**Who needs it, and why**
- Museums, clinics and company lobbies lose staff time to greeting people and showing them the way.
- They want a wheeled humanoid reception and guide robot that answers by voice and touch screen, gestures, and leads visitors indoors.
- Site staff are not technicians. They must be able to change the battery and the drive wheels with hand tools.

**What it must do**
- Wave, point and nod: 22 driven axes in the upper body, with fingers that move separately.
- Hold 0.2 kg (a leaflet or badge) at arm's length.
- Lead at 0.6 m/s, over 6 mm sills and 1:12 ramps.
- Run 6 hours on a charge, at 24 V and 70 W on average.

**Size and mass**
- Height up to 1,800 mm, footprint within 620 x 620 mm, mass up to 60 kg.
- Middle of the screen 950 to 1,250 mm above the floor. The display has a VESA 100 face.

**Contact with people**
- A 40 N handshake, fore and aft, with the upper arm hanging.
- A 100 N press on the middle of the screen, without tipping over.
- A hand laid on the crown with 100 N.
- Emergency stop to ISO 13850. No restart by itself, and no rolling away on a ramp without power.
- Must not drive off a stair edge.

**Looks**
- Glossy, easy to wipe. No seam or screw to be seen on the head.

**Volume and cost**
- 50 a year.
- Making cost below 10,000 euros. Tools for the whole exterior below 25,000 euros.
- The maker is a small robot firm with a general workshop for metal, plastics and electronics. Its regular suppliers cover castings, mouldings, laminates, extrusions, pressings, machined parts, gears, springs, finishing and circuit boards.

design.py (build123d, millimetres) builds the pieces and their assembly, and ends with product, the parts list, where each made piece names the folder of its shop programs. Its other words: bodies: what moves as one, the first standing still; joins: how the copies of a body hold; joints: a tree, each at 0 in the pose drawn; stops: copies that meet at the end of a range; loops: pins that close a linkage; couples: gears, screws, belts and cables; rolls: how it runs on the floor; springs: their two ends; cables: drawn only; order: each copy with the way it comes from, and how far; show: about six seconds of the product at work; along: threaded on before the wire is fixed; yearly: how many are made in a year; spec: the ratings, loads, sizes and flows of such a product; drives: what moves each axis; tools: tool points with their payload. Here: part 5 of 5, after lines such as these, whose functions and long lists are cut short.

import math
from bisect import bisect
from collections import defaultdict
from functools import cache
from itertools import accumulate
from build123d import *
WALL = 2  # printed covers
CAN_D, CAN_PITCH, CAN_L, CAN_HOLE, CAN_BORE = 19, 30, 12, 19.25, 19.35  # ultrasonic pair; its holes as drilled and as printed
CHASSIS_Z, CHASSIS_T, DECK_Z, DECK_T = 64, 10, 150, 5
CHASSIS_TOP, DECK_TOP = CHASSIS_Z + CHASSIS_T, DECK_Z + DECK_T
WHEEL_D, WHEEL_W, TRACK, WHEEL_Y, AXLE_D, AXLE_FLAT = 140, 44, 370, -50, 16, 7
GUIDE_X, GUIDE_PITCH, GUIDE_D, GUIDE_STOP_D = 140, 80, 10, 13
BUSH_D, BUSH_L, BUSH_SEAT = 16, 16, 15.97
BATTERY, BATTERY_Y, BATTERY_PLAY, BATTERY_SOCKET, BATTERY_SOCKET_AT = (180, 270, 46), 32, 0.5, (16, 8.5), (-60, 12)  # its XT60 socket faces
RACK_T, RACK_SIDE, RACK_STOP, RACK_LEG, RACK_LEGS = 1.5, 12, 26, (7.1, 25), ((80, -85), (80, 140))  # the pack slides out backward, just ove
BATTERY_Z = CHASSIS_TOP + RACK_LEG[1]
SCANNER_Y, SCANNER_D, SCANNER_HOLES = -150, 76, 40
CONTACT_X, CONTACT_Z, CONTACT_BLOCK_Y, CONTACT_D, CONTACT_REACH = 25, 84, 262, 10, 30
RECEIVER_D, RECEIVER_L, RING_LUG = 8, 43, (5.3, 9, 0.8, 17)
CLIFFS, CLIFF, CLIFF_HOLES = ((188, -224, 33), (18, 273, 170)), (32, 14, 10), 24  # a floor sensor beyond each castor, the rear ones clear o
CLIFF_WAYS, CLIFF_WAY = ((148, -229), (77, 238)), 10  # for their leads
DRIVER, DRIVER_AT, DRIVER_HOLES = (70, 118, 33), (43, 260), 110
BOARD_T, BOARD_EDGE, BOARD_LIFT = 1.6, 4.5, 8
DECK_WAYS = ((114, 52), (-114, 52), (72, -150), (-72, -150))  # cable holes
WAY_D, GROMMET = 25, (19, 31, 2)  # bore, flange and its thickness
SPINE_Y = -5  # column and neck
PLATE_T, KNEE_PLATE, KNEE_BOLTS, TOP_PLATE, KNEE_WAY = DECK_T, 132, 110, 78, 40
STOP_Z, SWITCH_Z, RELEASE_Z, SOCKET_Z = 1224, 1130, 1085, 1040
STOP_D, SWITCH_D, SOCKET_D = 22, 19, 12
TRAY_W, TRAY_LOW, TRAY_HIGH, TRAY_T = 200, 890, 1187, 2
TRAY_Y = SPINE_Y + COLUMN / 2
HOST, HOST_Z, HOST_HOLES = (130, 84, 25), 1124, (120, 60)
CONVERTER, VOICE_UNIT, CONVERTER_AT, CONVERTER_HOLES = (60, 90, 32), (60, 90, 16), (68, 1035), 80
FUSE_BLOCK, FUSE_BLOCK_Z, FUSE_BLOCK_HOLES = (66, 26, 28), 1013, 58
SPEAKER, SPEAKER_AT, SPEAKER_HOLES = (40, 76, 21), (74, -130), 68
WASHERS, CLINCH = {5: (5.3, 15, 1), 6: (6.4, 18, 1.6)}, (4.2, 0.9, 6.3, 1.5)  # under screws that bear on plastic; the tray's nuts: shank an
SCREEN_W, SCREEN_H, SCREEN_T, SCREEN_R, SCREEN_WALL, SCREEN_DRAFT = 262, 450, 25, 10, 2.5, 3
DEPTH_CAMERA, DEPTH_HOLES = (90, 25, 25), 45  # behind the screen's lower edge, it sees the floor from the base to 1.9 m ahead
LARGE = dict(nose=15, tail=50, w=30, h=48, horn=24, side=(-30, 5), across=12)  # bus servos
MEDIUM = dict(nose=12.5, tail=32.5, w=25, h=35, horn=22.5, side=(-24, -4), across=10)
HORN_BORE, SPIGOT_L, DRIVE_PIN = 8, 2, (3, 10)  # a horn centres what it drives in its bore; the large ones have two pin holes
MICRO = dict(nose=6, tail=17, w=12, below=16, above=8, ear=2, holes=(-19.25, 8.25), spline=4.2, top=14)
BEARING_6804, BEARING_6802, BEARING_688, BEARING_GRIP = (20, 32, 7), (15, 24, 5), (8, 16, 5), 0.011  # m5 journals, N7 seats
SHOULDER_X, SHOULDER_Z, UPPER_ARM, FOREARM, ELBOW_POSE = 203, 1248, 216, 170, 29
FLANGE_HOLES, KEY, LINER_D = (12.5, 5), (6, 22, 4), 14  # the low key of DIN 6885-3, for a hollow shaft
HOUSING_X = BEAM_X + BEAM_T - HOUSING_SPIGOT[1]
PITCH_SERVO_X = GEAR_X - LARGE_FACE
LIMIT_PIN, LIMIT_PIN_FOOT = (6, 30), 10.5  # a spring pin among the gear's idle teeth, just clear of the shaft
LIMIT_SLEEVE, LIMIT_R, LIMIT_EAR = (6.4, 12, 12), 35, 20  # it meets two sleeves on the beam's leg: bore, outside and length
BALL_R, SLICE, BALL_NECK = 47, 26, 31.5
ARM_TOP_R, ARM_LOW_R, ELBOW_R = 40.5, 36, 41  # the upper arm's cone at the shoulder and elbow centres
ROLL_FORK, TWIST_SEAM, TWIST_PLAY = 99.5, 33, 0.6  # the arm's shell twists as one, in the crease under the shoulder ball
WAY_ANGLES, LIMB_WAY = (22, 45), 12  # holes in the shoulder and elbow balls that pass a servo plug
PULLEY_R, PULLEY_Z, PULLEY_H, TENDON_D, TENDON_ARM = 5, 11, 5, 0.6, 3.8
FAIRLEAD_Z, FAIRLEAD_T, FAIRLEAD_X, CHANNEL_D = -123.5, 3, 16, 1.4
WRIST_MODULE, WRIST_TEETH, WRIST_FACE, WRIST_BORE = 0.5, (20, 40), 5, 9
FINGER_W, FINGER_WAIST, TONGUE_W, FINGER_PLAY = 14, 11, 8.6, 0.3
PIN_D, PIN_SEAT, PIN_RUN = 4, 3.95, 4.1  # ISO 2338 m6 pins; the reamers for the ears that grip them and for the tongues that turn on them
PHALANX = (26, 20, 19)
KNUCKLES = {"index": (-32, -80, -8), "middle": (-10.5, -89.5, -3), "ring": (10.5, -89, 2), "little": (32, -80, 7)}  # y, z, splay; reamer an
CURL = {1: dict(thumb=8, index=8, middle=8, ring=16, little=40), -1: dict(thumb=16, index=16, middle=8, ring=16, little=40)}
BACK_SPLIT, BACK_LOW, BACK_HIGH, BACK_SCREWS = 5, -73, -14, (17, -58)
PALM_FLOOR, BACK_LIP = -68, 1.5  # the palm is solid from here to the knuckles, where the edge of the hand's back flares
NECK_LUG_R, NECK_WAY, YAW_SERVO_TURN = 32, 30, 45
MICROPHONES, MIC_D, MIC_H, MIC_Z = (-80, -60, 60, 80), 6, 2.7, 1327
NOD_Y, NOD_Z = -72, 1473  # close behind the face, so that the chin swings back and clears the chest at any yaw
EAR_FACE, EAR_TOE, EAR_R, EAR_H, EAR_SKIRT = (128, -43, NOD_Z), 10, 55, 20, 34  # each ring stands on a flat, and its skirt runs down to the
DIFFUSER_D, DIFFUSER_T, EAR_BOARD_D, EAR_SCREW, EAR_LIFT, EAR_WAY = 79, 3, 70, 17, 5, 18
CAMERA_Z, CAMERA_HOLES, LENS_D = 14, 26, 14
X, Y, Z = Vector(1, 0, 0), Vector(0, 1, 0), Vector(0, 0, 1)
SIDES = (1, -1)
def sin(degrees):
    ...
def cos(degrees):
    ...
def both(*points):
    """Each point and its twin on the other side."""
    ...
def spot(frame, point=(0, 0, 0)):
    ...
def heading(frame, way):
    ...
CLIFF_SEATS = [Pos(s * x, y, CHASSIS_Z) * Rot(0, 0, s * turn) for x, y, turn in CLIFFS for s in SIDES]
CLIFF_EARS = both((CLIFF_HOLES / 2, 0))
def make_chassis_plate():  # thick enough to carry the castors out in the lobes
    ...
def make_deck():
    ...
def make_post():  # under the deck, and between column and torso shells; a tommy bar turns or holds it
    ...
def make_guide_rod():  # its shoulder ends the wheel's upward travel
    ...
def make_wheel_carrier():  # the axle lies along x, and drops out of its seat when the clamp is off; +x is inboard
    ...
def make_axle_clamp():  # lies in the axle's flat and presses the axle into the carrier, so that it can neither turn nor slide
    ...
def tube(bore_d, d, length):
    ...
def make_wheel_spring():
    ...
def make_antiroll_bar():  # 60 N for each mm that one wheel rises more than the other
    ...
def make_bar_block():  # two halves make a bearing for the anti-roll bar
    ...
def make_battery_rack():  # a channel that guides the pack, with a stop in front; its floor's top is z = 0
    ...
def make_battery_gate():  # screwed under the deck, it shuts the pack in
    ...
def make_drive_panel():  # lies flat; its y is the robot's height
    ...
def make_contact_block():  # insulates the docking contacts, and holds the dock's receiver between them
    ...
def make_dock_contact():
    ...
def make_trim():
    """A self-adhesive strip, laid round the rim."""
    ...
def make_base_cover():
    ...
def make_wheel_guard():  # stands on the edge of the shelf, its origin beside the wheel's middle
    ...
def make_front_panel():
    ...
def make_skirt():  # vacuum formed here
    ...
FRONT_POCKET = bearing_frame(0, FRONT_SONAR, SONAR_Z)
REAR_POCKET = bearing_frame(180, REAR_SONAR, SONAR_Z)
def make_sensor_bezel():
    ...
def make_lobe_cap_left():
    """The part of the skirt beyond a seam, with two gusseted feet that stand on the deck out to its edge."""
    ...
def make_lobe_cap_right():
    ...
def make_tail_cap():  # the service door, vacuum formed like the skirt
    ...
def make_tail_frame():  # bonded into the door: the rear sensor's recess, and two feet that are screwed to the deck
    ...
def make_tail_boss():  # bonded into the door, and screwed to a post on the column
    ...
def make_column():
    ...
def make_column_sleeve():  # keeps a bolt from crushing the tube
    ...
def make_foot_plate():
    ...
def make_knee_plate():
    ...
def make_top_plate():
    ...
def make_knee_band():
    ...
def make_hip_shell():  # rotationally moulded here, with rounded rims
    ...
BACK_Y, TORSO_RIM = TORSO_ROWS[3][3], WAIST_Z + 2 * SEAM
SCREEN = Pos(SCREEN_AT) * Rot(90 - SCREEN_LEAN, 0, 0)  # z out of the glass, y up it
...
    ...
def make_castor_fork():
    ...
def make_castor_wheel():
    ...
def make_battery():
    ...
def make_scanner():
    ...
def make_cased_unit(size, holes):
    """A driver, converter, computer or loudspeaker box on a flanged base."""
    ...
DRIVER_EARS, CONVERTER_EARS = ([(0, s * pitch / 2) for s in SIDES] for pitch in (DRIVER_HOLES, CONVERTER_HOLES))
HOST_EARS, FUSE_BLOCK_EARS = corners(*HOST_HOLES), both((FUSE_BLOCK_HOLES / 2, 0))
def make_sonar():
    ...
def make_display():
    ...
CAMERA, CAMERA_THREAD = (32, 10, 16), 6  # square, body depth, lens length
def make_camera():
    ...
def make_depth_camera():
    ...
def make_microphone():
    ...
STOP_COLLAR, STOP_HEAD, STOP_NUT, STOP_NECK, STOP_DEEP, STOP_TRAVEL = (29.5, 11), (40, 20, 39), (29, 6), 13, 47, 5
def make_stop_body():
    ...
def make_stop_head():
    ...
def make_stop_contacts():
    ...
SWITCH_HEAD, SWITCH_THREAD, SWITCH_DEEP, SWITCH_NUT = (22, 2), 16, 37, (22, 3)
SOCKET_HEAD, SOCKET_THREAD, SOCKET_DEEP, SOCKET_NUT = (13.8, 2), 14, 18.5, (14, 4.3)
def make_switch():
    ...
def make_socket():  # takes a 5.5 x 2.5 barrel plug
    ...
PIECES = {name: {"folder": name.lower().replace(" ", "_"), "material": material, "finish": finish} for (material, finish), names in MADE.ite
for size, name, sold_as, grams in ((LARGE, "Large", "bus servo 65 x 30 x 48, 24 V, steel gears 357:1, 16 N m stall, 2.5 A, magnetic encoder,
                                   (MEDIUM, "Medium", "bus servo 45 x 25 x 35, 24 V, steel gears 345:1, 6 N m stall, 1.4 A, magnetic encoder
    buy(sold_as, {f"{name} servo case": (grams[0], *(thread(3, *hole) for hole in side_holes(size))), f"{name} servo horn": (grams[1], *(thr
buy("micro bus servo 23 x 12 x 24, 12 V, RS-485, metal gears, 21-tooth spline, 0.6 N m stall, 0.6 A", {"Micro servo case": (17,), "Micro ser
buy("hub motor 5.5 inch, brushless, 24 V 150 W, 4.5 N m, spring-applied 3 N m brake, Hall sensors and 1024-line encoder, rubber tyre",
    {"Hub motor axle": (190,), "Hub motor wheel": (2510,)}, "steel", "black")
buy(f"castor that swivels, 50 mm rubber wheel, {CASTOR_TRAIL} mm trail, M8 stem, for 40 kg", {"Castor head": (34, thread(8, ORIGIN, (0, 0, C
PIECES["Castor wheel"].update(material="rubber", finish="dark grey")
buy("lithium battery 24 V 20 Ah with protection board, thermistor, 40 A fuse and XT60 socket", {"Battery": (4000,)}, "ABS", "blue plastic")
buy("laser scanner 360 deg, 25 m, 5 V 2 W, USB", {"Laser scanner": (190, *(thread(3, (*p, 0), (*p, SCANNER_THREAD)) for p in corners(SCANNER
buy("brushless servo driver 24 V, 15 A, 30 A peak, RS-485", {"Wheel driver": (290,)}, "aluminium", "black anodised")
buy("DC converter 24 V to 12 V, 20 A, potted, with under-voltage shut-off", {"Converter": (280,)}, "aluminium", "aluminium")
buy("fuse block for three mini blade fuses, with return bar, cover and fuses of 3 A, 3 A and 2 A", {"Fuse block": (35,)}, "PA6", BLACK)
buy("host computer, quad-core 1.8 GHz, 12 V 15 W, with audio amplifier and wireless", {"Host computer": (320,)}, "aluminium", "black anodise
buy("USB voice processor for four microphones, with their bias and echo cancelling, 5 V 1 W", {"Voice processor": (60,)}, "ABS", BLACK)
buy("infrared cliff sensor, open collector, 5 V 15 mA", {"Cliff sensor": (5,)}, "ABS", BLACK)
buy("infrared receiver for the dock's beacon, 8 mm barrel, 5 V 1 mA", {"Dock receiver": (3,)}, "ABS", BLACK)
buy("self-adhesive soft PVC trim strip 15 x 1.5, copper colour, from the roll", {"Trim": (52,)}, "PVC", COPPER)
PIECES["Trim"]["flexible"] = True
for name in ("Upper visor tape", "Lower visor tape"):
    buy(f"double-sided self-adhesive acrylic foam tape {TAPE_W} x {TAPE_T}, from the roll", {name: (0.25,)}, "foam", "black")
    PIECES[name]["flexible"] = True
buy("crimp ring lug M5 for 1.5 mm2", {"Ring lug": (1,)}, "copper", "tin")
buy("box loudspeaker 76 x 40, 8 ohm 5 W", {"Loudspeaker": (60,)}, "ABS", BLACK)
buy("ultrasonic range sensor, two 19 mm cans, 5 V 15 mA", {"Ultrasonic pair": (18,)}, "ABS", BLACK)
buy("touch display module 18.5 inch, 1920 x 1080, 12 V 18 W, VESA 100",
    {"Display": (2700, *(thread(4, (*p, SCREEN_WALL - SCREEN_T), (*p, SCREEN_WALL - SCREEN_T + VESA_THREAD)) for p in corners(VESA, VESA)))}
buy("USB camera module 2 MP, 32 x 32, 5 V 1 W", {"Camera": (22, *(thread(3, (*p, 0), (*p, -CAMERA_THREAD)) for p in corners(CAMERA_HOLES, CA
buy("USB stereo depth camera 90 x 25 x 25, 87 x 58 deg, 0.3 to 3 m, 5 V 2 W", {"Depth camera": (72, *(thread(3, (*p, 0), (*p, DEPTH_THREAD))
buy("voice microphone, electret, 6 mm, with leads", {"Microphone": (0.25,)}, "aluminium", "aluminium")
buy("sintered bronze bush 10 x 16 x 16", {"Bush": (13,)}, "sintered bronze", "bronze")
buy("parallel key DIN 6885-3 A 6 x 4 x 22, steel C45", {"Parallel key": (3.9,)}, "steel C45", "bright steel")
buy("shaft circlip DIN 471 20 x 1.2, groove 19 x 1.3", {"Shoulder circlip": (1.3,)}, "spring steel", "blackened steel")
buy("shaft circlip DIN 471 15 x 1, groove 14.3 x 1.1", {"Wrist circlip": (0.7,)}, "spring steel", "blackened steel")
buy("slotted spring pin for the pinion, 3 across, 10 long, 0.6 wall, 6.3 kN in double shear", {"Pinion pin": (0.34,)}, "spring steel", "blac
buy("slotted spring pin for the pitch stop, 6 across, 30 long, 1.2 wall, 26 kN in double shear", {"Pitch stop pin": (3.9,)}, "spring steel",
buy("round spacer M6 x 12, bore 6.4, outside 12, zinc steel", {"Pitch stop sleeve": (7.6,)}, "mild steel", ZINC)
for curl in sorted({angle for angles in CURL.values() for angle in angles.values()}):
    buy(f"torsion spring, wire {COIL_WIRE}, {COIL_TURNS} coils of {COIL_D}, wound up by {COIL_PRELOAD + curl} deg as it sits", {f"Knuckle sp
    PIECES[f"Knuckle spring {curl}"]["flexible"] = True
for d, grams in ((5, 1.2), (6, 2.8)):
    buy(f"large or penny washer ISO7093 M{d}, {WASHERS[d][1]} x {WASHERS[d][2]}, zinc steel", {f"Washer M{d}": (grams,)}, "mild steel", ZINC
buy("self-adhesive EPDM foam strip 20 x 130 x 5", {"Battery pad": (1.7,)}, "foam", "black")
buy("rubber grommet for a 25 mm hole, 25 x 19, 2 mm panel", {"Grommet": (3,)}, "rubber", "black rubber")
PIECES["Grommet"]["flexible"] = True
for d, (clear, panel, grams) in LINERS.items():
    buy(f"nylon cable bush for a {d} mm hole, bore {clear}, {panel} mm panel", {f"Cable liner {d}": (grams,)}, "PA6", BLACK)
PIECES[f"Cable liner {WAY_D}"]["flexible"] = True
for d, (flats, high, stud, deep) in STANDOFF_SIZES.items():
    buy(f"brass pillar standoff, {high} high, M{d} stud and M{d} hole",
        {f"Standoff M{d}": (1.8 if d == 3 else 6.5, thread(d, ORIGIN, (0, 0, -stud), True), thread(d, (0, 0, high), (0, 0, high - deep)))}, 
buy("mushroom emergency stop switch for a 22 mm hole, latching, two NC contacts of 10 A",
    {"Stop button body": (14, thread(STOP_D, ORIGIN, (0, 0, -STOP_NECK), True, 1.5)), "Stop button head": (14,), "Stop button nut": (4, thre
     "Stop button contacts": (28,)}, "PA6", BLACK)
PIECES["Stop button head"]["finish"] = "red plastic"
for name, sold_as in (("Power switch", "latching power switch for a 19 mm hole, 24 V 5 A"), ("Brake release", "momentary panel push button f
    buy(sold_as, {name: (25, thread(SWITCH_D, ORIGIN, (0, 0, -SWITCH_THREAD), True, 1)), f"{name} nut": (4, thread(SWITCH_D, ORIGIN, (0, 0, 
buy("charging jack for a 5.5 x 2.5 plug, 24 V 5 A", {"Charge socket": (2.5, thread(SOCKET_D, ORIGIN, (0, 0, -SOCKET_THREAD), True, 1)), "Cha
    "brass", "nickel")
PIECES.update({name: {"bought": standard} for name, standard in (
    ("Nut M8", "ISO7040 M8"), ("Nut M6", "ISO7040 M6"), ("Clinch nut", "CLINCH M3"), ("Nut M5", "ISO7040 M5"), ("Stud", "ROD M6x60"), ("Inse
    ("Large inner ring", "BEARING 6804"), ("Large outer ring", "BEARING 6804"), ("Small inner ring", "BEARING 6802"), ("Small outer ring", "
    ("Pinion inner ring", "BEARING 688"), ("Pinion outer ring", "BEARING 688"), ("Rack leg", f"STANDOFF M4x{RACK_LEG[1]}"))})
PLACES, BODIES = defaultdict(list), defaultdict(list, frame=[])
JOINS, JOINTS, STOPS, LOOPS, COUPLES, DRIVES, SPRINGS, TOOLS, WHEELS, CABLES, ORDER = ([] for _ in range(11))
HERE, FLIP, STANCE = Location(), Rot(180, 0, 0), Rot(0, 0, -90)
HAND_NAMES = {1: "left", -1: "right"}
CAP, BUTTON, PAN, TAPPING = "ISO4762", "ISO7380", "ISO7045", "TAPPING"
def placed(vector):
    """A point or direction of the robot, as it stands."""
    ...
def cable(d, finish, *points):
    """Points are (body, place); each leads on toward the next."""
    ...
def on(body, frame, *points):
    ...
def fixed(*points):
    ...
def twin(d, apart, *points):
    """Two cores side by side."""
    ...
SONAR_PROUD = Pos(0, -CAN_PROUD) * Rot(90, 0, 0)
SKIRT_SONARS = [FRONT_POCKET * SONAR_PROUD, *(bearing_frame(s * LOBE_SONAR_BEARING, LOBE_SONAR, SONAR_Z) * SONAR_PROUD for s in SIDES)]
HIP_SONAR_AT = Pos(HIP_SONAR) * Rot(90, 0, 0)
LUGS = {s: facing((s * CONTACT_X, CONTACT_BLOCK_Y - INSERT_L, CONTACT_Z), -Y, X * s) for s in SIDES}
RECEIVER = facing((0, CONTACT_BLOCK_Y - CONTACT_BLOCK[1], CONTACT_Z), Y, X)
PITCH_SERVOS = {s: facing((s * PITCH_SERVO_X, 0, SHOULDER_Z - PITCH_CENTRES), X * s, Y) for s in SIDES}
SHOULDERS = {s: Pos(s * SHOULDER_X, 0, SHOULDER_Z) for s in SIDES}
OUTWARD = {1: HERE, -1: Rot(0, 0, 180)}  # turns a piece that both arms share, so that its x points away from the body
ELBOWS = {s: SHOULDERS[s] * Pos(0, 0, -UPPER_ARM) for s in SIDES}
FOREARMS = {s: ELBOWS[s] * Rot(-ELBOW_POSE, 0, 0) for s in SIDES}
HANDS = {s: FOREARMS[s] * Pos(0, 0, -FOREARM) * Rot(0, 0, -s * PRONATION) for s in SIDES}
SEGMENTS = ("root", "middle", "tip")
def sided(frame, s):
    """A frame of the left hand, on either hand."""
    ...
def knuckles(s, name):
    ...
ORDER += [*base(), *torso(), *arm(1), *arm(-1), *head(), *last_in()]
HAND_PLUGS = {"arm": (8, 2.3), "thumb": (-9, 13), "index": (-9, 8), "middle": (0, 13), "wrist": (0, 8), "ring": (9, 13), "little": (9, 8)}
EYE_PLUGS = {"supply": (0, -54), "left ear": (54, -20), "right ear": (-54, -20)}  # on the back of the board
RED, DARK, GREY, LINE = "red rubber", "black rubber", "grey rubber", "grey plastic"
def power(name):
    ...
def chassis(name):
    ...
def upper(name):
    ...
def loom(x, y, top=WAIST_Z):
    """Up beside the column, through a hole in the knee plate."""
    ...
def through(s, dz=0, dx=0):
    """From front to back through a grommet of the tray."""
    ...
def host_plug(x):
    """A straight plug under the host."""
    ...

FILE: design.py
def base_wiring():
    way = lambda k, dx=0, dy=0: [(DECK_WAYS[k][0] + dx, DECK_WAYS[k][1] + dy, z) for z in (DECK_Z - 12, DECK_TOP + 14)]
    from_tail = lambda s, k: [(s * (100 + 3 * k), 205, 83), (s * (113 + 3 * k), 160, 83), (s * (104 + 3 * k), 110, 84), (s * (100 + 3 * k), 72, 100), *way((1 - s) // 2, s * (3 * k - 7), 4),
                              (s * (90 + 3 * k), 56, 230), (s * (66 + 3 * k), 60, 305)]
    forward = lambda s, k: [(s * 60, 56 + 3 * k, 334), (s * (86 + 3 * k), 42, 324), (s * (88 + 3 * k), 0, 290), (s * (70 + 3 * k), -90, 205)]
    driver = lambda x, z: [(x, TRAY_Y + TRAY_T + DRIVER[2] + out, DRIVER_AT[1] + z) for out in (0, 12)]
    into_cliff = lambda k, *round_castor: [*((*both(*CLIFF_WAYS)[k], z) for z in (CHASSIS_TOP + 2, CHASSIS_Z - 1)), *round_castor,
                                           *(spot(CLIFF_SEATS[k], (-SIDES[k % 2] * (CLIFF[0] / 2 + out), 0, -2.5)) for out in (5, 0))]
    socket = Vector(BATTERY_SOCKET_AT[0], BATTERY_Y + BATTERY[1] / 2, BATTERY_Z + BATTERY_SOCKET_AT[1])
    cable(8, RED, *fixed(socket - Y * 8, socket + Y * 16, (-84, 198, 111), (-114, 174, 111), (-120, 130, 112), (-118, 78, 116), *way(1, -3, 5), (-92, 62, 200)), *power("battery")[::-1])
    for k, s in enumerate(SIDES):
        x, side = s * DRIVER_AT[0], HAND_NAMES[s]
        cable(5, RED, *power(f"{side} wheel"), *fixed(*driver(x - s * 16, -40)[::-1]))
        cable(6, DARK, *fixed(*driver(x + s * 20, -40), (s * 98, 54, 200), *way(k, s * 3, -5)[::-1], (s * 128, 30, 128), (s * 153, 8, 128)),
              *on(f"{side} carrier", HERE, (s * 157.7, -25, 122), (s * 157.7, WHEEL_Y, 100), (s * 157.7, WHEEL_Y, WHEEL_D / 2 + HUB_D / 2)))
        cable(2.5, DARK, *fixed(*driver(x + s * 20, -34), (s * 60, 100, 212)), *power(f"{side} brake")[::-1])
        cable(3, GREY, *chassis("bus 5" if s > 0 else "bus 2"), *fixed((x + s * 4, 66, 340), *driver(x, 40)[::-1]))
        cable(2.5, RED if s > 0 else DARK, *fixed(spot(LUGS[s], (RING_LUG[3], 0, 2)), (s * 58, 246, CONTACT_Z), (s * 74, 226, CONTACT_Z), *from_tail(s, 0)[:6], (s * 78, 100, 198)), *power("dock")[::-1])
        cable(3, GREY, *chassis("sonar 1" if s > 0 else "sonar 4"), *fixed(*forward(s, 2), (s * 112, -122, 176), (s * 140, -140, 166), (s * 166, -152, 162), (s * 176, -163, 158)),
              *on("frame", SKIRT_SONARS[1 + k], (0, 8, -CAN_L - 8), (0, 6, -CAN_L - 5)))
        cable(2.5, GREY, *chassis(f"cliff {k + 1}"), *fixed(*forward(s, 1), (s * 76, -136, 186), *way(2 + k, s * 6)[::-1], (s * 80, -156, 100), (s * 92, -186, 84), (s * 138, -222, 84), *into_cliff(k)))
        cable(2.5, GREY, *chassis(f"cliff {k + 3}"), *fixed(*from_tail(s, 1)[::-1], (s * 84, 229, 82), *into_cliff(k + 2, (s * 73, 250, 58), (s * 59, 262, 61))))
    cable(3, GREY, *chassis("sonar 2"), *fixed(*forward(1, 0), (20, -160, 174), (0, -188, 164), (0, -198, 154)), *on("frame", FRONT_POCKET * SONAR_PROUD, (0, 4, -CAN_L - 5)))
    cable(3, GREY, *chassis("sonar 3"), *fixed((-22, 84, 300), (-14, 120, 232), (-4, 165, 192), (0, 205, 166), (0, 226, 158)), *on("frame", REAR_POCKET * SONAR_PROUD, (0, 4, -CAN_L - 5)))
    cable(4, GREY, *chassis("power"), *fixed((34, 84, 305), (50, 118, 225)), *power("signals")[::-1])
    cable(2.5, GREY, *chassis("beacon"), *fixed(*from_tail(1, 2)[::-1], (80, 219, 80), (30, 220, 82), (0, 234, CONTACT_Z), RECEIVER.position))
    cable(3, RED, *power("controller"), *fixed((16, 112, 235), (42, 78, 325)), *chassis("supply")[::-1])
    under_host = lambda x: fixed((x * 1.4, -24, 915), *through(math.copysign(1, x), -6), (x * 1.4, 36, 985), *host_plug(x)[::-1])
    cable(4, GREY, *chassis("host"), *fixed(*forward(-1, 0)[:3], (-40, -42, 272)), *loom(-6, -KNEE_WAY - 3), *fixed((-24, -42, 890)), *under_host(-48))
    cable(4, DARK, *fixed((SCANNER_D / 2, SCANNER_Y, 88), (56, SCANNER_Y, 92), (70, SCANNER_Y, 112), *way(2), (56, -110, 205), (14, -55, 250)), *loom(0, -KNEE_WAY + 6), *fixed((24, -42, 890)), *under_host(48))
    round_panel = lambda s: fixed((s * 60, 78, 236), (s * 87, 46, 244), (s * 86, 6, 254), (s * 52, SPINE_Y, 272))
    cable(7, RED, *power("servos"), *round_panel(1), *loom(KNEE_WAY, 0, 780), *fixed((40, 45, 865), (32, 68, 925)), *upper("servo supply")[::-1])
    cable(5, RED, *power("host"), *round_panel(-1), *loom(-KNEE_WAY, 0, 840), *fixed((14 - CONVERTER_AT[0], -4, 960), (14 - CONVERTER_AT[0], -4, CONVERTER_AT[1] - 35)))
    for name, x, z, deep in (("stop", -6, STOP_Z, STOP_DEEP), ("switch", -2, SWITCH_Z, SWITCH_DEEP), ("socket", 2, SOCKET_Z, SOCKET_DEEP), ("release", 6, RELEASE_Z, SWITCH_DEEP)):
        side = 2 * x + math.copysign(14, x)
        end = [(side, 62, z - 50), (side / 3, 58, z - 34), (0, 58, z - 19)] if name == "stop" else [(side, 56, z - 30), (side / 2, BACK_Y - deep - 9, z - 8), (0, BACK_Y - deep, z)]
        cable(3.5, DARK, *power(name), *fixed((side, 100, 240), (side, 76, 310), (x, 62, 392), (x, 42, 412)), *loom(x, KNEE_WAY + 2)[1:], *fixed((side, 60, 960), *end))


def torso_wiring():
    (x, z), up = CONVERTER_AT, lambda s: (s * 76, 38, 985)
    low, top = z - 35, z + 35
    fused = lambda at, way: [(at, 32, FUSE_BLOCK_Z + way * (FUSE_BLOCK[1] / 2 + out)) for out in (-0.5, 8)]
    cable(5, RED, *fixed((-x - 8, -4, low), (-x - 8, -6, 965), *through(-1, 5, -2), (-62, 42, 970), (-30, 44, 984), *fused(-18, -1)[::-1]))
    cable(3, RED, *fixed(*fused(-20, 1), *host_plug(-30)[::-1]))
    cable(3, RED, *fixed(*fused(18, -1), (26, 54, 982), (40, 64, 945)), *upper("supply")[::-1])
    cable(3, GREY, *upper("host"), *fixed((12, 64, 960), (14, 52, 1022), *host_plug(14)[::-1]))
    cable(3, GREY, *upper("sonar 2"), *fixed((30, 52, 880), (52, 0, 835)), *on("frame", HIP_SONAR_AT, (20, 30, -70), (0, 4, -30), (0, 0, -CAN_L - 5)))
    behind = lambda dx: on("frame", SCREEN, (dx * 4, 0, -SCREEN_T - 36), (dx, 0, -SCREEN_T - 12), (dx, 0, 8 - SCREEN_T))
    cable(3, RED, *fixed(*fused(-7, 1), (-36, 46, 1034), up(-1), *through(-1, 2, 5)[::-1], (-72, -22, 962), (-30, -42, 1008), (-8, -50, 1020), (-8, -66, 1050)), *behind(-3))
    cable(5, DARK, *fixed(*host_plug(31), up(1), *through(1, 5, -3)[::-1], (66, -24, 965), (32, -40, 1005), (8, -50, 1020), (8, -66, 1050)), *behind(3))
    cable(3, GREY, *fixed((x + 16, 5, low), (x + 16, -4, 962), *through(1, 0, 5), (70, 52, 990), (0, 52, 1024), *host_plug(-14)[::-1]))
    cable(3.5, DARK, *on("frame", DEPTH_SEAT, *((-DEPTH_CAMERA[0] / 2 - out, 0, DEPTH_CAMERA[2] / 2) for out in (0, 3))),
          *fixed((-51, -142, 892), (-52, -124, 915), (-62, -80, 945), (-74, -30, 950), *through(-1, -3, 4), (-70, 46, 985), (-20, 52, 1026), *host_plug(0)[::-1]))
    for s, seat in zip(SIDES, SPEAKERS):
        twin(1.5, Z, *fixed((s * 55, 32, HOST_Z - 12), (s * 76, 34, HOST_Z - 20), (s * 88, 34, 1060), (s * 84, 34, 975), *through(s, -1, -5)[::-1], (s * 70, -50, 930),
                            *(spot(seat, (0, 20 + rise, SPEAKER[2] + rise)) for rise in (12, 0))))
    for at in MICROPHONES:
        s, lane = math.copysign(1, at), x + at / 5
        twin(1, X, *fixed((lane, 5, top), (lane, 0, 1110), (lane - 10, -52, 1175), (at / 2 + 20, -56, 1225), (at - s * 8, -32, 1285), (at, SPINE_Y, 1312), (at, SPINE_Y, MIC_Z)))


def neck_wiring():
    """Four leads climb between two neck posts, and pass the yaw bearing in a slack loop."""
    nose = lambda x, y, z: spot(YAW_SEAT, (x, y, z))
    climb = lambda x, out, dy: fixed((x, 50, 1185), (x, 42, 1215), (x, 30, 1270), nose(out, dy, -90), nose(out, dy, -12), nose(out, dy, 13))
    over = lambda k: on("neck", HERE, (27 + 4 * k, 26, 1446), (30 + 4 * k, 14, 1462), (30 + 4 * k, -4, 1455), (30 + 4 * k, -16, 1440 + 4 * k))
    below = -MEDIUM["h"] / 2
    cable(3.5, DARK, *upper("bus 1"), *fixed((-24, 56, 1110), (10, 54, 1150), (12, 48, 1185), (14, 40, 1225), (14, 18, 1290), nose(21, 0, -60), nose(20, 0, below - 6), nose(MEDIUM["nose"] - 3, 0, below - 2)))
    cable(3.5, DARK, *fixed(nose(MEDIUM["nose"] - 3, 0, below + 3), nose(20, 0, below + 5), nose(NECK_WAY - 3.5, 0, -5), nose(NECK_WAY - 3.5, 0, 13)),
          *over(-1), *on("neck", HERE, (25, -40, 1428), (21, NOD_Y + 6, 1428), (5, NOD_Y, 1430), (0, NOD_Y, NOD_Z - MEDIUM["tail"] + 3)))
    cable(3, RED, *upper("lights"), *fixed((-34, 66, 1060), (-14, 50, 1108), (18, 50, 1150)), *climb(19, NECK_WAY, 3.5), *over(0), *on("head", HERE, (32, -45, 1425), (14, -72, 1405)),
          *on("head", EYES, (*EYE_PLUGS["supply"], -14), (*EYE_PLUGS["supply"], 0)))
    cable(3, GREY, *fixed((30, 34, HOST_Z + HOST[1] / 2)), *climb(27, NECK_WAY, -3.5), *over(1), *on("head", HERE, (36, -50, 1446), (34, -80, 1448), (27, -96, 1462)), *on("head", EYES, (CAMERA[0] / 2, CAMERA_Z, -5)))
    cable(2.5, GREY, *upper("sonar 1"), *fixed((28, 62, 1090)), *climb(23, NECK_WAY + 4, 0), *over(2), *on("head", HERE, (42, -40, 1490), (40, -60, 1522), (26, -90, 1552)),
          *on("head", BROW, (12, -3, -28), (10, 0, -CAN_L - 5)))
    for s, ear in EARS.items():
        at = EYE_PLUGS[f"{HAND_NAMES[s]} ear"]
        twin(1.5, Z, *on("head", EYES, (*at, 0), (*at, -16)), *on("head", ear, (0, -4 * s, -EAR_H - 22), (0, 0, -EAR_H - 6), (0, 0, EAR_LIFT - EAR_H)))


def arm_wiring(s):
    side, frame, fore = HAND_NAMES[s], SHOULDERS[s] * OUTWARD[s], FOREARMS[s]
    shoulder, upper_arm, lower, body = f"{side} shoulder", f"{side} upper arm", f"{side} elbow fork", f"{side} forearm"
    rise = lambda x: fixed((s * x, 54, 1100), (s * (x + 4), 48, 1180))
    cable(4, DARK, *upper("bus 5" if s > 0 else "bus 2"), *rise(58), *fixed((s * 64, 40, 1210), (s * PITCH_SERVO_X, 28, 1215.5)), *on("frame", PITCH_SERVOS[s], (LARGE["nose"] - 3, 0, 0)))
    cable(4, DARK, *upper("bus 4" if s > 0 else "bus 3"), *rise(48), *fixed((s * 50, 40, 1236), (s * 52, 12, SHOULDER_Z), (s * 68, 0, SHOULDER_Z)),
          *on(shoulder, frame, (HOUSING_X - SHOULDER_X, 0, 0), (CRADLE_WEB, 0, 0), (3 - LARGE["tail"], 0, 0)))
    hole = lambda r: (r * sin(WAY_ANGLES[0]), 0, -r * cos(WAY_ANGLES[0]))
    twist = MEDIUM["h"] / 2 - ROLL_FORK
    roll_loop, elbow_loop = ((10, 11, -54), (-6, 11, -54), (-13, 0, -55), (-6, -11, -55), (14, -11, -56)), ((0, 18, 78), (0, -8, 79), (0, -22, 70), (0, -8, 60), (0, 0, 53))  # slack for the whole range
    cable(4, DARK, *on(shoulder, frame, (LARGE["nose"] - 3, 0, 0), (24, 0, -3), (26, 0, -16), hole(36), hole(BALL_R + 3)), *on(upper_arm, frame, *roll_loop, (20, 0, -66), (20, 0, twist + 7), (MEDIUM["nose"] - 3, 0, twist + 3)))
    inlet = lambda r: (0, -r * sin(WAY_ANGLES[1]), r * cos(WAY_ANGLES[1]))
    cable(4, DARK, *on(upper_arm, frame, (MEDIUM["nose"] - 3, 0, twist - 2), (16.5, s * 3, twist - 3), (17, s * 14, -92), (21, s * 20, -100), (14, s * 26, -109)),
          *on(lower, ELBOWS[s], (0, 28, 90), *elbow_loop), *on(body, fore, inlet(ELBOW_R + 4), inlet(ELBOW_R - 8), (0, -8, 21), (0, 0, LARGE["nose"] - 3)))
    socket = lambda name: on(body, fore * HAND_BOARD_SEAT, *((*HAND_PLUGS[name], BOARD_T + rise) for rise in (0, 7)))
    cable(3, DARK, *on(body, fore, (9, 0, 3 - LARGE["tail"]), (9, -4, -56), (9, -14, -57), (9, -21, -52), (9, -25, -44), (10, -26.5, -30)), *socket("arm")[::-1])
    for name, seat, lane in zip((*FINGERS, "wrist"), (*FINGER_SERVOS, WRIST_SERVO), (-9, -6, -3, 3, 6, 0)):
        x, y, z = spot(seat, (MICRO["nose"], 0, 4 - MICRO["below"]))
        if name == "wrist":
            end = [(-12, -22, -60), (-19, -8, -68), (-18, 12, -90), (-8, 14, -110), spot(seat, (-8, 0, -MICRO["below"]))]
        else:
            end = [*([(x, -18, -58.5)] if x < 0 else [(9, -23, -66), (x, -22, -86)]), (x, y, z + 2.5), (x, y, z)]
        cable(3, GREY, *socket(name), *on(body, fore, (lane, -28.3, -24), (lane, -27.5, -44), (lane, -25, -55), *end))


def tendons(s):
    """A braided polyethylene line (400 N) closes each finger, through the frame's fairlead and the lined wrist; the knuckles' springs open it and keep the line taut."""
    side, fore, x = HAND_NAMES[s], FOREARMS[s], -TENDON_ARM
    for k, (name, seat) in enumerate(zip(FINGERS, FINGER_SERVOS)):
        root, frames, eye = HANDS[s] * sided(FINGER_ROOTS[name], s), knuckles(s, name), fairlead(seat)
        bore_at = [(0, 1.2 * (k - 2), z) for z in (WRIST_GEAR[1] + 3, WRIST_GEAR[0], PALM_SCREW_Z, BACK_HIGH - 2 * WALL)]
        inlet = [THUMB_INLET, THUMB_DUCT, spot(FINGER_ROOTS[name], (x, 0, 10))] if name == "thumb" else [spot(FINGER_ROOTS[name], (x, 0, PALM_FLOOR - KNUCKLES[name][1] + 4))]
        cable(TENDON_D, LINE, (f"{side} {name} pulley", spot(fore, tendon_start(seat))), *on(f"{side} forearm", fore, (*eye, FAIRLEAD_Z + FAIRLEAD_T + 3), (*eye, FAIRLEAD_Z + FAIRLEAD_T), (*eye, FAIRLEAD_Z - 1)),
              *on(f"{side} hand", HANDS[s], *bore_at, *((s * p.X, p.Y, p.Z) for p in inlet)), *on(f"{side} hand", root, (x, 0, 6)),
              *(point for part, frame, length in zip(SEGMENTS, frames, (*PHALANX[:2], TENDON_END + 6)) for point in on(f"{side} {name} {part}", frame, (x, 0, -6), (x, 0, 6 - length))))


base_wiring()
torso_wiring()
neck_wiring()
for s in SIDES:
    arm_wiring(s)
    tendons(s)


if __name__ == "__main__":
    assembly = Compound(children=[
        *[place * piece for piece in [make_chassis_plate()] for place in PLACES["Chassis plate"]],  # Chassis plate
        *[place * piece for piece in [make_antiroll_bar()] for place in PLACES["Antiroll bar"]],  # Antiroll bar
        *[place * piece for piece in [make_bar_block()] for place in PLACES["Bar block"]],  # Bar block
        *[place * piece for piece in [make_battery_rack()] for place in PLACES["Battery rack"]],  # Battery rack
        *[place * piece for piece in [make_contact_block()] for place in PLACES["Contact block"]],  # Contact block
        *[place * piece for piece in [make_post()] for place in PLACES["Post"]],  # Post
        *[place * piece for piece in [make_wheel_carrier()] for place in PLACES["Wheel carrier"]],  # Wheel carrier
        *[place * piece for piece in [make_guide_rod()] for place in PLACES["Guide rod"]],  # Guide rod
        *[place * piece for piece in [make_wheel_spring()] for place in PLACES["Wheel spring"]],  # Wheel spring
        *[place * piece for piece in [make_base_cover()] for place in PLACES["Base cover"]],  # Base cover
        *[place * piece for piece in [make_trim()] for place in PLACES["Trim"]],  # Trim
        *[place * piece for piece in [make_wheel_guard()] for place in PLACES["Wheel guard"]],  # Wheel guard
        *[place * piece for piece in [make_front_panel()] for place in PLACES["Front panel"]],  # Front panel
        *[place * piece for piece in [make_dock_contact()] for place in PLACES["Dock contact"]],  # Dock contact
        *[place * piece for piece in [make_deck()] for place in PLACES["Deck"]],  # Deck
        *[place * piece for piece in [make_column()] for place in PLACES["Column"]],  # Column
        *[place * piece for piece in [make_foot_plate()] for place in PLACES["Foot plate"]],  # Foot plate
        *[place * piece for piece in [make_knee_plate()] for place in PLACES["Knee plate"]],  # Knee plate
        *[place * piece for piece in [make_top_plate()] for place in PLACES["Top plate"]],  # Top plate
        *[place * piece for piece in [make_column_sleeve()] for place in PLACES["Column sleeve"]],  # Column sleeve
        *[place * piece for piece in [make_power_board()] for place in PLACES["Power board"]],  # Power board
        *[place * piece for piece in [make_controller_board()] for place in PLACES["Controller board"]],  # Controller board
        *[place * piece for piece in [make_lobe_cap_left()] for place in PLACES["Lobe cap left"]],  # Lobe cap left
        *[place * piece for piece in [make_lobe_cap_right()] for place in PLACES["Lobe cap right"]],  # Lobe cap right
        *[place * piece for piece in [make_skirt()] for place in PLACES["Skirt"]],  # Skirt
        *[place * piece for piece in [make_knee_band()] for place in PLACES["Knee band"]],  # Knee band
        *[place * piece for piece in [make_sensor_bezel()] for place in PLACES["Sensor bezel"]],  # Sensor bezel
        *[place * piece for piece in [make_hip_shell()] for place in PLACES["Hip shell"]],  # Hip shell
        *[place * piece for piece in [make_shoulder_beam()] for place in PLACES["Shoulder beam"]],  # Shoulder beam
        *[place * piece for piece in [make_shoulder_housing()] for place in PLACES["Shoulder housing"]],  # Shoulder housing
        *[place * piece for piece in [make_shoulder_shaft()] for place in PLACES["Shoulder shaft"]],  # Shoulder shaft
        *[place * piece for piece in [make_shoulder_gear()] for place in PLACES["Shoulder gear"]],  # Shoulder gear
        *[place * piece for piece in [make_shoulder_pinion()] for place in PLACES["Shoulder pinion"]],  # Shoulder pinion
        *[place * piece for piece in [make_gear_spacer()] for place in PLACES["Gear spacer"]],  # Gear spacer
        *[place * piece for piece in [make_neck_plate()] for place in PLACES["Neck plate"]],  # Neck plate
        *[place * piece for piece in [make_swivel_housing()] for place in PLACES["Swivel housing"]],  # Swivel housing
        *[place * piece for piece in [make_swivel_spindle()] for place in PLACES["Swivel spindle"]],  # Swivel spindle
        *[place * piece for piece in [make_neck_post()] for place in PLACES["Neck post"]],  # Neck post
        *[place * piece for piece in [make_screen_bracket_left()] for place in PLACES["Screen bracket left"]],  # Screen bracket left
        *[place * piece for piece in [make_screen_bracket_right()] for place in PLACES["Screen bracket right"]],  # Screen bracket right
        *[place * piece for piece in [make_chest_shell()] for place in PLACES["Chest shell"]],  # Chest shell
        *[place * piece for piece in [make_screen_housing()] for place in PLACES["Screen housing"]],  # Screen housing
        *[place * piece for piece in [make_host_tray()] for place in PLACES["Host tray"]],  # Host tray
        *[place * piece for piece in [make_back_shell()] for place in PLACES["Back shell"]],  # Back shell
        *[place * piece for piece in [make_shoulder_pad_left()] for place in PLACES["Shoulder pad left"]],  # Shoulder pad left
        *[place * piece for piece in [make_shoulder_pad_right()] for place in PLACES["Shoulder pad right"]],  # Shoulder pad right
        *[place * piece for piece in [make_neck_collar()] for place in PLACES["Neck collar"]],  # Neck collar
        *[place * piece for piece in [make_roll_cradle()] for place in PLACES["Roll cradle"]],  # Roll cradle
        *[place * piece for piece in [make_shoulder_ball()] for place in PLACES["Shoulder ball"]],  # Shoulder ball
        *[place * piece for piece in [make_roll_fork()] for place in PLACES["Roll fork"]],  # Roll fork
        *[place * piece for piece in [make_elbow_fork()] for place in PLACES["Elbow fork"]],  # Elbow fork
        *[place * piece for piece in [make_shoulder_cheek_left()] for place in PLACES["Shoulder cheek left"]],  # Shoulder cheek left
        *[place * piece for piece in [make_shoulder_cheek_right()] for place in PLACES["Shoulder cheek right"]],  # Shoulder cheek right
        *[place * piece for piece in [make_forearm_frame()] for place in PLACES["Forearm frame"]],  # Forearm frame
        *[place * piece for piece in [make_palm_left()] for place in PLACES["Palm left"]],  # Palm left
        *[place * piece for piece in [make_finger_root()] for place in PLACES["Finger root"]],  # Finger root
        *[place * piece for piece in [make_finger_middle()] for place in PLACES["Finger middle"]],  # Finger middle
        *[place * piece for piece in [make_finger_tip()] for place in PLACES["Finger tip"]],  # Finger tip
        *[place * piece for piece in [make_hand_back_left()] for place in PLACES["Hand back left"]],  # Hand back left
        *[place * piece for piece in [make_tendon_pulley()] for place in PLACES["Tendon pulley"]],  # Tendon pulley
        *[place * piece for piece in [make_wrist_housing()] for place in PLACES["Wrist housing"]],  # Wrist housing
        *[place * piece for piece in [make_wrist_shaft()] for place in PLACES["Wrist shaft"]],  # Wrist shaft
        *[place * piece for piece in [make_wrist_pinion()] for place in PLACES["Wrist pinion"]],  # Wrist pinion
        *[place * piece for piece in [make_forearm_front()] for place in PLACES["Forearm front"]],  # Forearm front
        *[place * piece for piece in [make_forearm_back()] for place in PLACES["Forearm back"]],  # Forearm back
        *[place * piece for piece in [make_fork_cheek()] for place in PLACES["Fork cheek"]],  # Fork cheek

        *[place * piece for piece in [make_upper_back_left()] for place in PLACES["Upper back left"]],  # Upper back left
        *[place * piece for piece in [make_upper_front_left()] for place in PLACES["Upper front left"]],  # Upper front left
        *[place * piece for piece in [make_palm_right()] for place in PLACES["Palm right"]],  # Palm right
        *[place * piece for piece in [make_hand_back_right()] for place in PLACES["Hand back right"]],  # Hand back right
        *[place * piece for piece in [make_upper_back_right()] for place in PLACES["Upper back right"]],  # Upper back right
        *[place * piece for piece in [make_upper_front_right()] for place in PLACES["Upper front right"]],  # Upper front right
        *[place * piece for piece in [make_helmet()] for place in PLACES["Helmet"]],  # Helmet
        *[place * piece for piece in [make_visor()] for place in PLACES["Visor"]],  # Visor
        *[place * piece for piece in [make_visor_tape(1)] for place in PLACES["Upper visor tape"]],  # Upper visor tape
        *[place * piece for piece in [make_visor_tape(-1)] for place in PLACES["Lower visor tape"]],  # Lower visor tape
        *[place * piece for piece in [make_eye_board()] for place in PLACES["Eye board"]],  # Eye board
        *[place * piece for piece in [make_ear_ring_left()] for place in PLACES["Ear ring left"]],  # Ear ring left
        *[place * piece for piece in [make_ear_ring_right()] for place in PLACES["Ear ring right"]],  # Ear ring right
        *[place * piece for piece in [make_ear_board()] for place in PLACES["Ear board"]],  # Ear board
        *[place * piece for piece in [make_ear_diffuser()] for place in PLACES["Ear diffuser"]],  # Ear diffuser
        *[place * piece for piece in [make_neck_bracket()] for place in PLACES["Neck bracket"]],  # Neck bracket
        *[place * piece for piece in [make_ear_strut()] for place in PLACES["Ear strut"]],  # Ear strut
        *[place * piece for piece in [make_brow_block()] for place in PLACES["Brow block"]],  # Brow block
        *[place * piece for piece in [make_chin_block()] for place in PLACES["Chin block"]],  # Chin block
        *[place * piece for piece in [make_battery_gate()] for place in PLACES["Battery gate"]],  # Battery gate
        *[place * piece for piece in [make_drive_panel()] for place in PLACES["Drive panel"]],  # Drive panel
        *[place * piece for piece in [make_camera_mount()] for place in PLACES["Camera mount"]],  # Camera mount
        *[place * piece for piece in [make_tail_cap()] for place in PLACES["Tail cap"]],  # Tail cap
        *[place * piece for piece in [make_tail_frame()] for place in PLACES["Tail frame"]],  # Tail frame
        *[place * piece for piece in [make_tail_boss()] for place in PLACES["Tail boss"]],  # Tail boss
        *[place * piece for piece in [make_axle_clamp()] for place in PLACES["Axle clamp"]],  # Axle clamp
        *[place * piece for piece in [make_seam_rail_left()] for place in PLACES["Seam rail left"]],  # Seam rail left
        *[place * piece for piece in [make_seam_rail_right()] for place in PLACES["Seam rail right"]],  # Seam rail right
        *[place * piece for piece in [make_speaker_baffle()] for place in PLACES["Speaker baffle"]],  # Speaker baffle
        *[place * piece for piece in [make_hand_board()] for place in PLACES["Hand board"]],  # Hand board
        *[place * piece for piece in [make_eye_mask()] for place in PLACES["Eye mask"]],  # Eye mask
        *[place * piece for piece in [make_eye_diffuser()] for place in PLACES["Eye diffuser"]],  # Eye diffuser
        *[place * piece for piece in [make_castor_head()] for place in PLACES["Castor head"]],  # Castor head
        *[place * piece for piece in [make_castor_fork()] for place in PLACES["Castor fork"]],  # Castor fork
        *[place * piece for piece in [make_castor_wheel()] for place in PLACES["Castor wheel"]],  # Castor wheel
        *[place * piece for piece in [make_lock_nut(8)] for place in PLACES["Nut M8"]],  # Nut M8
        *[place * piece for piece in [make_scanner()] for place in PLACES["Laser scanner"]],  # Laser scanner
        *[place * piece for piece in [make_standoff(4)] for place in PLACES["Standoff M4"]],  # Standoff M4
        *[place * piece for piece in [make_battery_pad()] for place in PLACES["Battery pad"]],  # Battery pad
        *[place * piece for piece in [make_insert()] for place in PLACES["Insert"]],  # Insert
        *[place * piece for piece in [tube(GUIDE_D, BUSH_D, BUSH_L)] for place in PLACES["Bush"]],  # Bush
        *[place * piece for piece in [make_hub_axle()] for place in PLACES["Hub motor axle"]],  # Hub motor axle
        *[place * piece for piece in [make_hub_wheel()] for place in PLACES["Hub motor wheel"]],  # Hub motor wheel
        *[place * piece for piece in [make_cased_unit(CLIFF, CLIFF_EARS)] for place in PLACES["Cliff sensor"]],  # Cliff sensor
        *[place * piece for piece in [make_pin(RECEIVER_D, 0, RECEIVER_L)] for place in PLACES["Dock receiver"]],  # Dock receiver
        *[place * piece for piece in [make_ring_lug()] for place in PLACES["Ring lug"]],  # Ring lug
        *[place * piece for piece in [make_lock_nut(5)] for place in PLACES["Nut M5"]],  # Nut M5
        *[place * piece for piece in [make_cable_liner(WAY_D)] for place in PLACES["Cable liner 25"]],  # Cable liner 25
        *[place * piece for piece in [make_cased_unit(DRIVER, DRIVER_EARS)] for place in PLACES["Wheel driver"]],  # Wheel driver
        *[place * piece for piece in [make_standoff(3)] for place in PLACES["Standoff M3"]],  # Standoff M3
        *[place * piece for piece in [make_sonar()] for place in PLACES["Ultrasonic pair"]],  # Ultrasonic pair
        *[place * piece for piece in [tube(*WASHERS[5])] for place in PLACES["Washer M5"]],  # Washer M5
        *[place * piece for piece in [make_outer_ring(BEARING_6804)] for place in PLACES["Large outer ring"]],  # Large outer ring
        *[place * piece for piece in [make_inner_ring(BEARING_6804)] for place in PLACES["Large inner ring"]],  # Large inner ring
        *[place * piece for piece in [make_circlip(*CIRCLIP_20)] for place in PLACES["Shoulder circlip"]],  # Shoulder circlip
        *[place * piece for piece in [make_servo_case(LARGE)] for place in PLACES["Large servo case"]],  # Large servo case
        *[place * piece for piece in [make_servo_output(LARGE)] for place in PLACES["Large servo horn"]],  # Large servo horn
        *[place * piece for piece in [make_key()] for place in PLACES["Parallel key"]],  # Parallel key
        *[place * piece for piece in [make_spring_pin(*DRIVE_PIN)] for place in PLACES["Pinion pin"]],  # Pinion pin
        *[place * piece for piece in [make_spring_pin(*LIMIT_PIN)] for place in PLACES["Pitch stop pin"]],  # Pitch stop pin
        *[place * piece for piece in [tube(*LIMIT_SLEEVE)] for place in PLACES["Pitch stop sleeve"]],  # Pitch stop sleeve
        *[place * piece for piece in [make_outer_ring(BEARING_688)] for place in PLACES["Pinion outer ring"]],  # Pinion outer ring
        *[place * piece for piece in [make_inner_ring(BEARING_688)] for place in PLACES["Pinion inner ring"]],  # Pinion inner ring
        *[place * piece for piece in [make_servo_case(MEDIUM)] for place in PLACES["Medium servo case"]],  # Medium servo case
        *[place * piece for piece in [make_servo_output(MEDIUM)] for place in PLACES["Medium servo horn"]],  # Medium servo horn
        *[place * piece for piece in [make_cable_liner(LINER_D)] for place in PLACES["Cable liner 14"]],  # Cable liner 14
        *[place * piece for piece in [make_pin(6, -60, 0)] for place in PLACES["Stud"]],  # Stud
        *[place * piece for piece in [make_lock_nut(6)] for place in PLACES["Nut M6"]],  # Nut M6
        *[place * piece for piece in [tube(*WASHERS[6])] for place in PLACES["Washer M6"]],  # Washer M6
        *[place * piece for piece in [make_display()] for place in PLACES["Display"]],  # Display
        *[place * piece for piece in [make_clinch_nut()] for place in PLACES["Clinch nut"]],  # Clinch nut
        *[place * piece for piece in [make_grommet()] for place in PLACES["Grommet"]],  # Grommet
        *[place * piece for piece in [make_cased_unit(HOST, HOST_EARS)] for place in PLACES["Host computer"]],  # Host computer
        *[place * piece for piece in [make_cased_unit(CONVERTER, CONVERTER_EARS)] for place in PLACES["Converter"]],  # Converter
        *[place * piece for piece in [make_cased_unit(VOICE_UNIT, CONVERTER_EARS)] for place in PLACES["Voice processor"]],  # Voice processor
        *[place * piece for piece in [make_cased_unit(SPEAKER, SPEAKER_EARS)] for place in PLACES["Loudspeaker"]],  # Loudspeaker
        *[place * piece for piece in [make_stop_body()] for place in PLACES["Stop button body"]],  # Stop button body
        *[place * piece for piece in [make_stop_head()] for place in PLACES["Stop button head"]],  # Stop button head
        *[place * piece for piece in [tube(STOP_D, *STOP_NUT)] for place in PLACES["Stop button nut"]],  # Stop button nut
        *[place * piece for piece in [make_stop_contacts()] for place in PLACES["Stop button contacts"]],  # Stop button contacts
        *[place * piece for piece in [make_switch()] for place in PLACES["Power switch"]],  # Power switch
        *[place * piece for piece in [make_nut(SWITCH_D, *SWITCH_NUT)] for place in PLACES["Power switch nut"]],  # Power switch nut
        *[place * piece for piece in [make_socket()] for place in PLACES["Charge socket"]],  # Charge socket
        *[place * piece for piece in [make_nut(SOCKET_D, *SOCKET_NUT)] for place in PLACES["Charge socket nut"]],  # Charge socket nut
        *[place * piece for piece in [make_microphone()] for place in PLACES["Microphone"]],  # Microphone
        *[place * piece for piece in [make_pin(PIN_D, 0, FINGER_W)] for place in PLACES["Knuckle pin"]],  # Knuckle pin
        *[place * piece for piece in [make_knuckle_spring(8)] for place in PLACES["Knuckle spring 8"]],  # Knuckle spring 8
        *[place * piece for piece in [make_knuckle_spring(16)] for place in PLACES["Knuckle spring 16"]],  # Knuckle spring 16
        *[place * piece for piece in [make_knuckle_spring(40)] for place in PLACES["Knuckle spring 40"]],  # Knuckle spring 40
        *[place * piece for piece in [make_micro_case()] for place in PLACES["Micro servo case"]],  # Micro servo case
        *[place * piece for piece in [make_micro_spline()] for place in PLACES["Micro servo spline"]],  # Micro servo spline
        *[place * piece for piece in [make_outer_ring(BEARING_6802)] for place in PLACES["Small outer ring"]],  # Small outer ring
        *[place * piece for piece in [make_inner_ring(BEARING_6802)] for place in PLACES["Small inner ring"]],  # Small inner ring
        *[place * piece for piece in [make_circlip(*CIRCLIP_15)] for place in PLACES["Wrist circlip"]],  # Wrist circlip
        *[place * piece for piece in [make_cable_liner(WRIST_BORE)] for place in PLACES["Cable liner 9"]],  # Cable liner 9
        *[place * piece for piece in [make_camera()] for place in PLACES["Camera"]],  # Camera
        *[place * piece for piece in [make_battery()] for place in PLACES["Battery"]],  # Battery
        *[place * piece for piece in [tube(4, *RACK_LEG)] for place in PLACES["Rack leg"]],  # Rack leg
        *[place * piece for piece in [make_depth_camera()] for place in PLACES["Depth camera"]],  # Depth camera
        *[place * piece for piece in [make_cased_unit(FUSE_BLOCK, FUSE_BLOCK_EARS)] for place in PLACES["Fuse block"]],  # Fuse block
        *[place * piece for piece in [make_switch()] for place in PLACES["Brake release"]],  # Brake release
        *[place * piece for piece in [make_nut(SWITCH_D, *SWITCH_NUT)] for place in PLACES["Brake release nut"]],  # Brake release nut
        *[place * piece for piece in [make_screw(CAP, 5, 60)] for place in PLACES["Cap screw M5x60"]],  # Cap screw M5x60
        *[place * piece for piece in [make_screw(CAP, 4, 25)] for place in PLACES["Cap screw M4x25"]],  # Cap screw M4x25
        *[place * piece for piece in [make_screw(CAP, 6, 50)] for place in PLACES["Cap screw M6x50"]],  # Cap screw M6x50
        *[place * piece for piece in [make_screw(CAP, 6, 14)] for place in PLACES["Cap screw M6x14"]],  # Cap screw M6x14
        *[place * piece for piece in [make_screw(CAP, 6, 20)] for place in PLACES["Cap screw M6x20"]],  # Cap screw M6x20
        *[place * piece for piece in [make_screw(CAP, 3, 30)] for place in PLACES["Cap screw M3x30"]],  # Cap screw M3x30
        *[place * piece for piece in [make_screw(CAP, 6, 55)] for place in PLACES["Cap screw M6x55"]],  # Cap screw M6x55
        *[place * piece for piece in [make_screw(PAN, 2, 6)] for place in PLACES["Pan screw M2x6"]],  # Pan screw M2x6
        *[place * piece for piece in [make_screw(BUTTON, 3, 6)] for place in PLACES["Button screw M3x6"]],  # Button screw M3x6
        *[place * piece for piece in [make_screw(BUTTON, 3, 8)] for place in PLACES["Button screw M3x8"]],  # Button screw M3x8
        *[place * piece for piece in [make_screw(BUTTON, 3, 10)] for place in PLACES["Button screw M3x10"]],  # Button screw M3x10
        *[place * piece for piece in [make_screw(BUTTON, 3, 16)] for place in PLACES["Button screw M3x16"]],  # Button screw M3x16
        *[place * piece for piece in [make_screw(BUTTON, 3, 12)] for place in PLACES["Button screw M3x12"]],  # Button screw M3x12
        *[place * piece for piece in [make_screw(BUTTON, 4, 20)] for place in PLACES["Button screw M4x20"]],  # Button screw M4x20
        *[place * piece for piece in [make_screw(BUTTON, 4, 10)] for place in PLACES["Button screw M4x10"]],  # Button screw M4x10
        *[place * piece for piece in [make_screw(BUTTON, 4, 12)] for place in PLACES["Button screw M4x12"]],  # Button screw M4x12
        *[place * piece for piece in [make_screw(BUTTON, 4, 16)] for place in PLACES["Button screw M4x16"]],  # Button screw M4x16
        *[place * piece for piece in [make_screw(BUTTON, 5, 12)] for place in PLACES["Button screw M5x12"]],  # Button screw M5x12
        *[place * piece for piece in [make_screw(BUTTON, 5, 20)] for place in PLACES["Button screw M5x20"]],  # Button screw M5x20
        *[place * piece for piece in [make_screw(BUTTON, 6, 12)] for place in PLACES["Button screw M6x12"]],  # Button screw M6x12
        *[place * piece for piece in [make_screw(BUTTON, 6, 20)] for place in PLACES["Button screw M6x20"]],  # Button screw M6x20
        *[place * piece for piece in [make_screw(TAPPING, 2.2, 6.5)] for place in PLACES["Tapping screw 2.2x6.5"]],  # Tapping screw 2.2x6.5
        *[place * piece for piece in [make_screw(TAPPING, 2.2, 9.5)] for place in PLACES["Tapping screw 2.2x9.5"]],  # Tapping screw 2.2x9.5
        *[place * piece for piece in [make_screw(TAPPING, 2.2, 16)] for place in PLACES["Tapping screw 2.2x16"]],  # Tapping screw 2.2x16
        *[place * piece for piece in [make_screw(TAPPING, 2.9, 9.5)] for place in PLACES["Tapping screw 2.9x9.5"]],  # Tapping screw 2.9x9.5
        *[place * piece for piece in [make_screw(TAPPING, 2.9, 13)] for place in PLACES["Tapping screw 2.9x13"]],  # Tapping screw 2.9x13
        *[place * piece for piece in [make_screw(TAPPING, 2.9, 6.5)] for place in PLACES["Tapping screw 2.9x6.5"]],  # Tapping screw 2.9x6.5
        *[place * piece for piece in [make_screw(TAPPING, 2.9, 19)] for place in PLACES["Tapping screw 2.9x19"]],  # Tapping screw 2.9x19
    ])

GREETING = {"left shoulder pitch": 75, "left shoulder roll": 25, "left twist": 20, "left elbow": 50, "left wrist": 60, "right shoulder pitch": 25, "right elbow": 30, "right wrist": -45, "neck yaw": 30, "neck pitch": -8}
GUIDING = {"left shoulder pitch": 20, "left shoulder roll": 5, "left twist": -15, "left elbow": 20, "left wrist": 0, "right shoulder pitch": 55, "right shoulder roll": 50, "right twist": 35, "right elbow": -10,
           "right wrist": 60, "neck yaw": -40, "neck pitch": 6}
POINTING = {f"right {name}": 50 - CURL[-1][name] for name in FINGERS if name != "index"}
WAVING = {f"left {name}": 55 - CURL[1][name] for name in FINGERS}

product = {
    "name": "Humanoid reception and guide robot",
    "yearly": 50,
    "pieces": PIECES,
    "bodies": dict(BODIES),
    "joins": JOINS,
    "joints": JOINTS,
    "stops": STOPS,
    "loops": LOOPS,
    "couples": COUPLES,
    "springs": SPRINGS,
    "drives": DRIVES,
    "tools": TOOLS,
    "rolls": {"along": placed(-Y), "wheels": WHEELS},
    "cables": CABLES,
    "order": ORDER,
    "show": [{"move": {"roll": 400}, "light": True, "seconds": 1.2}, {"move": GREETING, "seconds": 1.7}, {"move": {**WAVING, "left twist": -20}, "seconds": 0.7},
             {"move": {**dict.fromkeys(WAVING, 0), "left twist": 20}, "seconds": 0.7}, {"move": {**GUIDING, **POINTING}, "seconds": 1.5},
             {"move": dict.fromkeys({**GREETING, **GUIDING, **POINTING}, 0), "seconds": 1.3}],
    "spec": {"size": [None, None, 1605], "grams": 45000, "volts": 24, "watts": 70, "run_hours": 6, "mates": [["Display-1", "VESA 100"]],
             # At the worst swivel it tips sideways at about 55 N at the shoulder, or 90 N at the hanging hand; from behind, braked, at about 36 N at the shoulder.
             "loads": [{"on": "Palm left-1", "newtons": 40, "way": placed(heading(HANDS[1], Y))}, {"on": "Display-1", "newtons": 100, "way": placed(Y)},
                       {"on": "Helmet-1", "newtons": 100, "way": placed(-Z)}]},
}
